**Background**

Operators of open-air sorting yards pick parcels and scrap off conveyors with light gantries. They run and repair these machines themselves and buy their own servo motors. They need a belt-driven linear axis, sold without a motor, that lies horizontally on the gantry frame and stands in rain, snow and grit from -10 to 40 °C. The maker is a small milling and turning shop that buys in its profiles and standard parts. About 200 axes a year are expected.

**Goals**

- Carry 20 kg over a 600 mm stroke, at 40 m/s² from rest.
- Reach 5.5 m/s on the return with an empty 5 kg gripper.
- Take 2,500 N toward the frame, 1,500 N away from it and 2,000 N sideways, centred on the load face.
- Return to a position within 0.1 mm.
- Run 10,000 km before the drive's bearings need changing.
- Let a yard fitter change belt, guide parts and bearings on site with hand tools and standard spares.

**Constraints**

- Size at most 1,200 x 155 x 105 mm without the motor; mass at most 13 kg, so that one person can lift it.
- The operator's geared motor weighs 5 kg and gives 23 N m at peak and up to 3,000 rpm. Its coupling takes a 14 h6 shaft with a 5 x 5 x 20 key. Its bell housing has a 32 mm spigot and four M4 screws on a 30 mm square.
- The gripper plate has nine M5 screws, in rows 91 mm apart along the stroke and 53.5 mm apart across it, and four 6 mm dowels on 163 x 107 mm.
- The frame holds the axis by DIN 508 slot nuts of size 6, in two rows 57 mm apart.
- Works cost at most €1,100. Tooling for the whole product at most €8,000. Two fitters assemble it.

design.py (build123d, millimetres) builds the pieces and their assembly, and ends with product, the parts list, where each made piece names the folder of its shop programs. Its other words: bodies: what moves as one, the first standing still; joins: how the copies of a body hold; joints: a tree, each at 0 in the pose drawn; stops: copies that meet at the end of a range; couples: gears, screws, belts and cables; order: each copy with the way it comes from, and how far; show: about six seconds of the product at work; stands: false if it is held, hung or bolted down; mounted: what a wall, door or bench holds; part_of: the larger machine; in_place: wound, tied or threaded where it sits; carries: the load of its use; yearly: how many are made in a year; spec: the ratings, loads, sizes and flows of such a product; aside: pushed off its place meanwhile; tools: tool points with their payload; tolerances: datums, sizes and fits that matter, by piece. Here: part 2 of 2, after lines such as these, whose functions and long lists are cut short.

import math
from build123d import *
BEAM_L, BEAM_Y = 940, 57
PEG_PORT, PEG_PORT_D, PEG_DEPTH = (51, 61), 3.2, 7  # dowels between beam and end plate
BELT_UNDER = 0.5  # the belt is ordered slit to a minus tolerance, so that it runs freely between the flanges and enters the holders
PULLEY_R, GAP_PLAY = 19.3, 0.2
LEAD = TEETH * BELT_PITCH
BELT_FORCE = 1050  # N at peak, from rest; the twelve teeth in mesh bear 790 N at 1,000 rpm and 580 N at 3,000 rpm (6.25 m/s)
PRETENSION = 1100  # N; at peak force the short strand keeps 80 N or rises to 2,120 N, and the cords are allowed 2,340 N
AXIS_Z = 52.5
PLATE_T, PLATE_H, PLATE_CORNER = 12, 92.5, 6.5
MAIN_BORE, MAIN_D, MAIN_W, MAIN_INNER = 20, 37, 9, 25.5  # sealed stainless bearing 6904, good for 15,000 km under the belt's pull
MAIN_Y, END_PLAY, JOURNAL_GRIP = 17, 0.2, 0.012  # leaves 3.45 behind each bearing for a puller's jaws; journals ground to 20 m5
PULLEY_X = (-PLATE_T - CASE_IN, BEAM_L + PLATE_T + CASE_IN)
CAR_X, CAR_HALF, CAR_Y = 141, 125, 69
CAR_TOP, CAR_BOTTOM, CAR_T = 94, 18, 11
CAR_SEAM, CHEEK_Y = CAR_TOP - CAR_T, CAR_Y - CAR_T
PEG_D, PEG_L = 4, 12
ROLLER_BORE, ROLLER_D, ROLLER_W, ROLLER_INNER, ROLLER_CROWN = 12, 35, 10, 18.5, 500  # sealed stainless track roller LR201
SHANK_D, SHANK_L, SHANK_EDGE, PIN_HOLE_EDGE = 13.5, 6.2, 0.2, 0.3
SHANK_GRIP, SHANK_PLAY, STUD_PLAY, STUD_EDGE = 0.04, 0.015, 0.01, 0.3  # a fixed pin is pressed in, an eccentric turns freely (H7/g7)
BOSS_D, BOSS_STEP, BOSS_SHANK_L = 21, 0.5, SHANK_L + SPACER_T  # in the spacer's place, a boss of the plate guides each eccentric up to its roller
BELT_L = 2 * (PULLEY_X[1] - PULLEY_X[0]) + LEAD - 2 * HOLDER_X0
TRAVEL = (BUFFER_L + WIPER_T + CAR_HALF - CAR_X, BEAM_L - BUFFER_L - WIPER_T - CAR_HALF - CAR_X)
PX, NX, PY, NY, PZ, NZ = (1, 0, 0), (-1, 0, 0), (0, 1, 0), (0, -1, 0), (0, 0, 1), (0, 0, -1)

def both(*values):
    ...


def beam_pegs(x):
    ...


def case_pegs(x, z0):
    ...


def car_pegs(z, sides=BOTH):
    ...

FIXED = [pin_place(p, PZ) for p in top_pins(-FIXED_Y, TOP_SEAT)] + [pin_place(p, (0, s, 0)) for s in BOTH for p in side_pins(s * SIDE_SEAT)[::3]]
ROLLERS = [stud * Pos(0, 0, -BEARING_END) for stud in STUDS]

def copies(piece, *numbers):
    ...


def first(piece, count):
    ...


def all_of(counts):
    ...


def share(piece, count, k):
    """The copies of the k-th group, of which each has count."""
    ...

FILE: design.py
def put(names, way, travel):
    return {"put": names, "from": way, "travel": travel}


def made(folder, material="aluminium 6061-T6", finish="aluminium"):
    return {"folder": folder, "material": material, "finish": finish}


def stainless(name, **more):
    return {"bought": name, "material": "stainless steel 316", "finish": "stainless steel", **more}


def bearing(name, grams, **more):
    return stainless(name, material="stainless steel 420", grams=grams, **more)


def fits(points, d, size="H7"):
    return {"general": "ISO 2768-mK", "features": [{"at": point, "d": d, "size": size} for point in points]}


def rings(name, n):
    return [f"{name} inner ring-{n}", f"{name} outer ring-{n}"]


def pin_steps(fixed, thrown, way):
    """Pins go in from outside; spacers, rollers and circlips follow from inside."""
    back, studs = tuple(-v for v in way), [*fixed, *(n + len(FIXED) for n in thrown)]
    return [put(copies("Fixed pin", *fixed) + copies("Eccentric pin", *thrown), way, 35), put(copies("Roller spacer", *fixed), back, 25),
            *[put(rings("Roller bearing", n), back, 25) for n in studs], put(copies("Roller circlip", *studs), back, 15)]


def end_steps(k, housing, outward):
    """An end plate with its buffers and its pulley housing."""
    inward = tuple(-v for v in outward)
    return [{"put": [f"End plate-{k + 1}"]}, put(share("Buffer", 3, k), inward, 20), put(share("Buffer screw, thread lock", 3, k), inward, 30),
            put([housing], outward, 20),
            put(share("Upper housing screw, thread lock", 2, k), outward, 70), put(share("Lower housing screw, thread lock", 2, k), inward, 25)]


def housing_steps(k, name):
    return [{"put": [f"{name} housing rear-1"]}, put(share("Housing dowel", 2, k), NY, 60), put([f"@{name.lower()} pulley"], NY, 60),
            put([f"{name} housing front-1"], NY, 60), put(share("Housing cross screw, thread lock", 2, k), PY, 45),
            put(share("Plate dowel", 2, k), NX if k else PX, 15)]


def pulley_steps(k):
    front, rear = 2 * k + 1, 2 * k + 2
    return [{"put": [f"Pulley hub-{k + 1}"]}, put([f"Pulley-{k + 1}"], NY, 45), put([f"Pulley flange-{front}"], NY, 20), put([f"Pulley flange-{rear}"], PY, 20),
            put(rings("Pulley bearing", front), NY, 20), put(rings("Pulley bearing", rear), PY, 20)]


ROLLER_NUMBERS = range(1, len(ROLLERS) + 1)
ROLLER_AXES = [tuple(round(v, 6) for v in Plane(place).z_dir) for place in ROLLERS]
ROLLER_STRIPS = copies("Track strip", 3, 3, 3, 3, 1, 1, 4, 4, 6, 6, 6, 6, 2, 2, 5, 5)
FIXED_IN = ["Carriage top plate-1"] * 4 + copies("Carriage side plate", 1, 1, 2, 2)
ON_CARRIAGE = {
    "Carriage top plate": 1, "Carriage side plate": 2, "Side plate screw, thread lock": 12, "Side plate dowel": 4, "Fixed pin": 8, "Eccentric pin": 8,
    "Roller spacer": 8, "Roller bearing inner ring": 16, "Roller circlip": 16, "Eccentric set screw, thread lock": 8, "Wiper": 4, "Lower wiper": 4,
    "Wiper screw, thread lock": 16, "Belt anchor": 2, "Anchor screw, thread lock": 8}
ON_BELT_ENDS = {"Belt holder": 2, "Belt clamp plate": 2, "Belt clamp screw, thread lock": 4, "Tension screw, thread lock": 2, "Holder lock screw, thread lock": 4}
PULLEY_BEARING = "sealed stainless ball bearing 6904-2RS, 20 x 37 x 9"
TRACK_ROLLER = "sealed stainless ball bearing track roller LR201-2RS, 12 x 35 x 10, crowned"

# The axis is sold bare: motor, limit switches, cables, supply and stop circuit belong to the host machine.
product = {
    "name": "Belt-driven linear axis with outside roller guide, outdoor version",
    "yearly": 200,
    "part_of": "gantry robot",
    "stands": False,
    "mounted": ["Beam-1"],
    "pieces": {
        "Beam": made("beam", "aluminium 6063-T6"),
        "Track strip": made("track_strip", "stainless spring steel 301", "stainless steel"),
        "End plate": made("end_plate"),
        "Drive housing front": made("drive_housing_front"),
        "Drive housing rear": made("drive_housing_rear"),
        "Idler housing front": made("idler_housing_front"),
        "Idler housing rear": made("idler_housing_rear"),
        "Pulley": made("pulley"),
        "Pulley hub": made("pulley_hub", "stainless steel 316", "stainless steel"),
        "Pulley flange": made("pulley_flange", "stainless steel 316", "stainless steel"),
        "Drive shaft": made("drive_shaft", "stainless steel 316", "stainless steel"),
        "Carriage top plate": made("top_plate"),
        "Carriage side plate": made("side_plate"),
        "Fixed pin": made("fixed_pin", "stainless steel 316", "stainless steel"),
        "Eccentric pin": made("eccentric_pin", "stainless steel 316", "stainless steel"),
        "Roller spacer": made("roller_spacer", "stainless steel 316", "stainless steel"),
        "Wiper": made("wiper", "stainless steel 316", "stainless steel"),
        "Lower wiper": made("lower_wiper", "stainless steel 316", "stainless steel"),
        "Belt anchor": made("belt_anchor"),
        "Belt holder": made("belt_holder", "stainless steel 316", "stainless steel"),
        "Belt clamp plate": made("clamp_plate"),
        "Toothed belt": {"bought": f"toothed belt 25 AT5, polyurethane with reinforced galvanised cords (ATL5), open, {BELT_L} long, width +0/-{BELT_UNDER}",
                         "material": "TPU", "finish": "#2496f2 plastic", "grams": 180},
        "Buffer": {"bought": "barrel bumper 14 x 13, weatherproof elastomer", "material": "TPE", "finish": "black rubber", "grams": 2},
        "Pulley bearing inner ring": bearing(PULLEY_BEARING, 12),
        "Pulley bearing outer ring": bearing(PULLEY_BEARING, 25, finish="blackened steel"),
        "Roller bearing inner ring": bearing(TRACK_ROLLER, 11),
        "Roller bearing outer ring": bearing(TRACK_ROLLER, 39),
        "Roller circlip": stainless("circlip DIN 471 12 x 1", material="stainless spring steel 301", flexible=True),
        "Shaft key": stainless("parallel key DIN 6885 A 5 x 5 x 20"),
        "Pulley key": stainless("parallel key DIN 6885-3 A 5 x 3 x 40"),
        "Housing dowel": stainless("ISO2338 5x50"),
        "Beam dowel": stainless("ISO2338 4x12"),
        "Plate dowel": stainless("ISO2338 4x12"),
        "Side plate dowel": stainless("ISO2338 4x12"),
        "End plate screw, thread lock": stainless("ISO4762 M6x20"),
        "Buffer screw, thread lock": stainless("ISO4762 M4x10"),
        "Housing cross screw, thread lock": stainless("ISO4762 M4x35"),
        "Upper housing screw, thread lock": stainless("ISO4762 M3x60"),
        "Lower housing screw, thread lock": stainless("ISO4762 M4x16"),
        "Side plate screw, thread lock": stainless("ISO4762 M4x16"),
        "Anchor screw, thread lock": stainless("ISO4762 M3x12"),
        "Holder lock screw, thread lock": stainless("ISO4762 M3x12"),
        "Belt clamp screw, thread lock": stainless("ISO4762 M4x10"),
        "Tension screw, thread lock": stainless("ISO4762 M5x50"),
        "Wiper screw, thread lock": stainless("ISO7380 M2.5x6"),
        "Eccentric set screw, thread lock": stainless("ISO4026 M4x8"),
    },
    "bodies": {
        "frame": ["Beam-1"],
        "carriage": all_of(ON_CARRIAGE) + all_of(ON_BELT_ENDS),
        "shaft": ["Drive shaft-1", "Shaft key-1", "Pulley key-1", "Pulley hub-1", "Pulley-1", *share("Pulley flange", 2, 0), *share("Pulley bearing inner ring", 2, 0)],
        "idler": ["Pulley hub-2", "Pulley-2", *share("Pulley flange", 2, 1), *share("Pulley bearing inner ring", 2, 1)],
        **{f"roller {n}": [f"Roller bearing outer ring-{n}"] for n in ROLLER_NUMBERS},
    },
    "joins": [
        *[[strip, "Beam-1", "glue"] for strip in first("Track strip", 6)],
        *[[pin, plate, "press"] for pin, plate in zip(first("Fixed pin", 8), FIXED_IN)],
        *[[ring, f"Pulley hub-{k + 1}", "press"] for k in (0, 1) for ring in (f"Pulley-{k + 1}", *share("Pulley bearing inner ring", 2, k))],
        ["Drive shaft-1", "Pulley hub-1", "glue"],
        # Dowels m6 in holes H7 and keys in keyways P9 are tapped in: transition fits
        *[[pin, f"{name} housing rear-1", "press"] for k, name in enumerate(("Drive", "Idler")) for pin in share("Housing dowel", 2, k)],
        *[[pin, half, "press"] for k, half in enumerate(("Drive housing rear-1", "Idler housing front-1")) for pin in share("Plate dowel", 2, k)],
        *[[pin, "Beam-1", "press"] for pin in first("Beam dowel", 4)],
        *[[pin, f"Carriage side plate-{k + 1}", "press"] for k in (0, 1) for pin in share("Side plate dowel", 2, k)],
        ["Shaft key-1", "Drive shaft-1", "press"],
        ["Pulley key-1", "Drive shaft-1", "press"],
    ],
    "joints": [
        {"name": "travel", "type": "slide", "on": "frame", "moves": "carriage", "at": [CAR_X, 0, CAR_TOP], "axis": PX, "range": TRAVEL},
        {"name": "input shaft", "type": "hinge", "on": "frame", "moves": "shaft", "at": [PULLEY_X[0], 0, AXIS_Z], "axis": PY},
        {"name": "idler", "type": "hinge", "on": "frame", "moves": "idler", "at": [PULLEY_X[1], 0, AXIS_Z], "axis": PY},
        *[{"name": f"roller {n}", "type": "hinge", "on": "carriage", "moves": f"roller {n}", "at": tuple((place * Pos(0, 0, ROLLER_W / 2)).position), "axis": axis}
          for n, place, axis in zip(ROLLER_NUMBERS, ROLLERS, ROLLER_AXES)],
    ],
    "stops": [{"joint": "travel", "at": TRAVEL[0], "between": ["Wiper-1", "Buffer-1"]}, {"joint": "travel", "at": TRAVEL[1], "between": ["Wiper-3", "Buffer-6"]}],
    "couples": [
        {"follows": "travel", "drive": "input shaft", "ratio": LEAD / 360, "between": ["Belt clamp plate-1", "Pulley-1"], "belt": "Toothed belt-1"},
        {"follows": "idler", "drive": "input shaft", "ratio": 1, "between": ["Pulley-2", "Pulley-1"], "belt": "Toothed belt-1"},
        *[{"follows": f"roller {n}", "drive": "travel", "between": [strip, f"Roller bearing outer ring-{n}"], "friction": True} for n, strip in zip(ROLLER_NUMBERS, ROLLER_STRIPS)],
    ],
    "tools": [{"on": "Carriage top plate-1", "at": [CAR_X, 0, CAR_TOP], "payload_kg": 20}],  # 44 m/s2 from rest, falling with the belt's force to 24 m/s2 at top speed
    "carries": [{"on": ["Carriage top plate-1"], "newtons": 2500}],
    "order": [
        *[{"group": name, "steps": [
            {"put": [f"Carriage side plate-{k + 1}"]}, *pin_steps((5 + 2 * k, 6 + 2 * k), (5 + 2 * k, 6 + 2 * k), way), put(share("Side plate dowel", 2, k), PZ, 15)]}
          for k, (name, way) in enumerate((("near side", NY), ("far side", PY)))],
        {"group": "carriage", "steps": [
            {"put": ["Carriage top plate-1"]}, *pin_steps((1, 2, 3, 4), (1, 2, 3, 4), PZ),
            put(first("Belt anchor", 2), NZ, 30), put(first("Anchor screw, thread lock", 8), PZ, 20),
            put(["@near side", "@far side"], NZ, 30), put(first("Side plate screw, thread lock", 12), PZ, 25)]},
        {"group": "keyed shaft", "steps": [{"put": ["Drive shaft-1"]}, put(["Pulley key-1"], PZ, 10)]},
        {"group": "drive pulley", "steps": pulley_steps(0)},
        {"group": "idler pulley", "steps": pulley_steps(1)},
        {"group": "drive housing", "steps": housing_steps(0, "Drive")},
        {"group": "idler housing", "steps": housing_steps(1, "Idler")},
        {"group": "drive end", "steps": end_steps(0, "@drive housing", NX)},
        {"group": "idler end", "steps": end_steps(1, "@idler housing", PX)},
        {"put": ["Beam-1"]},
        put(first("Track strip", 6), NX, BEAM_L + 10), put(share("Beam dowel", 2, 0), NX, 15), put(share("Beam dowel", 2, 1), PX, 15),
        put(["@carriage"], NX, 280),
        # Each eccentric is turned until its roller presses, and then locked
        put(share("Eccentric set screw, thread lock", 4, 0), PY, 30), put(share("Eccentric set screw, thread lock", 4, 1), NZ, 20),
        *[step for k, way in enumerate((NX, PX)) for step in (
            put(share("Wiper", 2, k) + share("Lower wiper", 2, k), way, 700 if k else 30), put(share("Wiper screw, thread lock", 8, k), way, 15))],
        put(["@drive end"], NX, 30), put(["@idler end"], PX, 30),
        put(share("End plate screw, thread lock", 4, 0), NX, 80), put(share("End plate screw, thread lock", 4, 1), PX, 80),
        put(["@keyed shaft"], PY, 90), put(["Shaft key-1"], PZ, 10),
        # The belt's end is pushed in at the idler's upper window, and runs round that pulley, along the trough and round the drive pulley
        {"put": ["Toothed belt-1"], "in_place": "threaded"},
        # With the carriage rolled away from the drive end, each limp end is lifted out of the channel, punched, screwed into its clamp and laid back
        *[{"group": f"belt end {k + 1}", "steps": [
            {"put": [f"Belt clamp plate-{k + 1}"]}, put([f"Belt holder-{k + 1}"], PZ, 20), put(share("Belt clamp screw, thread lock", 2, k), NZ, 20),
            put([f"Tension screw, thread lock-{k + 1}"], way, 55)]} for k, way in enumerate((NX, PX))],
        {**put(["@belt end 1"], PZ, 30), "aside": {name: [CAR_HALF, 0, 0] for name in all_of(ON_CARRIAGE) + first("Roller bearing outer ring", 16)}},
        {"put": ["@belt end 2"], "path": [[65, 0, 0], [0, 0, 30]]},
        # The lock screws go in snug while the belt is slack, and keep the holders flat as they slide
        put(first("Holder lock screw, thread lock", 4), PZ, 20),
        # At mid-stroke the tension screws draw the belt to PRETENSION, at the site's mean temperature; then the lock screws are tightened
    ],
    "show": [{"move": {"input shaft": 1880}, "seconds": 2}, {"move": {"input shaft": 720}, "seconds": 1.2},
             {"move": {"input shaft": 1300}, "seconds": 1}, {"move": {"input shaft": 0}, "seconds": 1.8}],
    "tolerances": {
        "Beam": fits(beam_pegs(PEG_DEPTH / 2) + beam_pegs(BEAM_L - PEG_DEPTH / 2), PEG_D),
        "End plate": fits([beam_pegs(-PEG_DEPTH / 2)[0], case_pegs(PEG_DEPTH / 2 - PLATE_T, AXIS_Z)[0]], PEG_D),
        "Carriage top plate": fits(car_pegs(CAR_SEAM + PEG_DEPTH / 2)[::2], PEG_D),
        "Carriage side plate": fits(car_pegs(CAR_SEAM - PEG_DEPTH / 2, [1]), PEG_D),
        "Pulley hub": fits([(0, 0, z) for z in both(MAIN_Y + MAIN_W / 2)], MAIN_BORE + JOURNAL_GRIP, "js5"),
        "Fixed pin": fits([(0, 0, -SHANK_L / 2)], SHANK_D + SHANK_GRIP, "js6"),
        "Eccentric pin": fits([(0, 0, -BOSS_SHANK_L / 2)], SHANK_D - SHANK_PLAY, "js7"),
    },
    "spec": {
        "grams": 11900,
        "size": [1072, 138, 94], "use": "outdoor", "rpm": 3000,
        "work": [{"drive": "input shaft", "by": "motor", "out": "travel", "travel": LEAD, "newtons": BELT_FORCE, "rated": 23000}],  # the host's motor: 21 N m and 2 to idle
        "loads": [{"joint": "input shaft", "newton_metres": 21}, {"on": "Carriage top plate-1", "newtons": 2000, "way": PY, "at": [CAR_X, 0, CAR_TOP]},
                  {"on": "Carriage top plate-1", "newtons": 1500, "way": PZ, "at": [CAR_X, 0, CAR_TOP]},
                  {"on": "Pulley-2", "newtons": 2 * PRETENSION, "way": NX, "at": [PULLEY_X[1] + PULLEY_R, 0, AXIS_Z]}],
    },
}
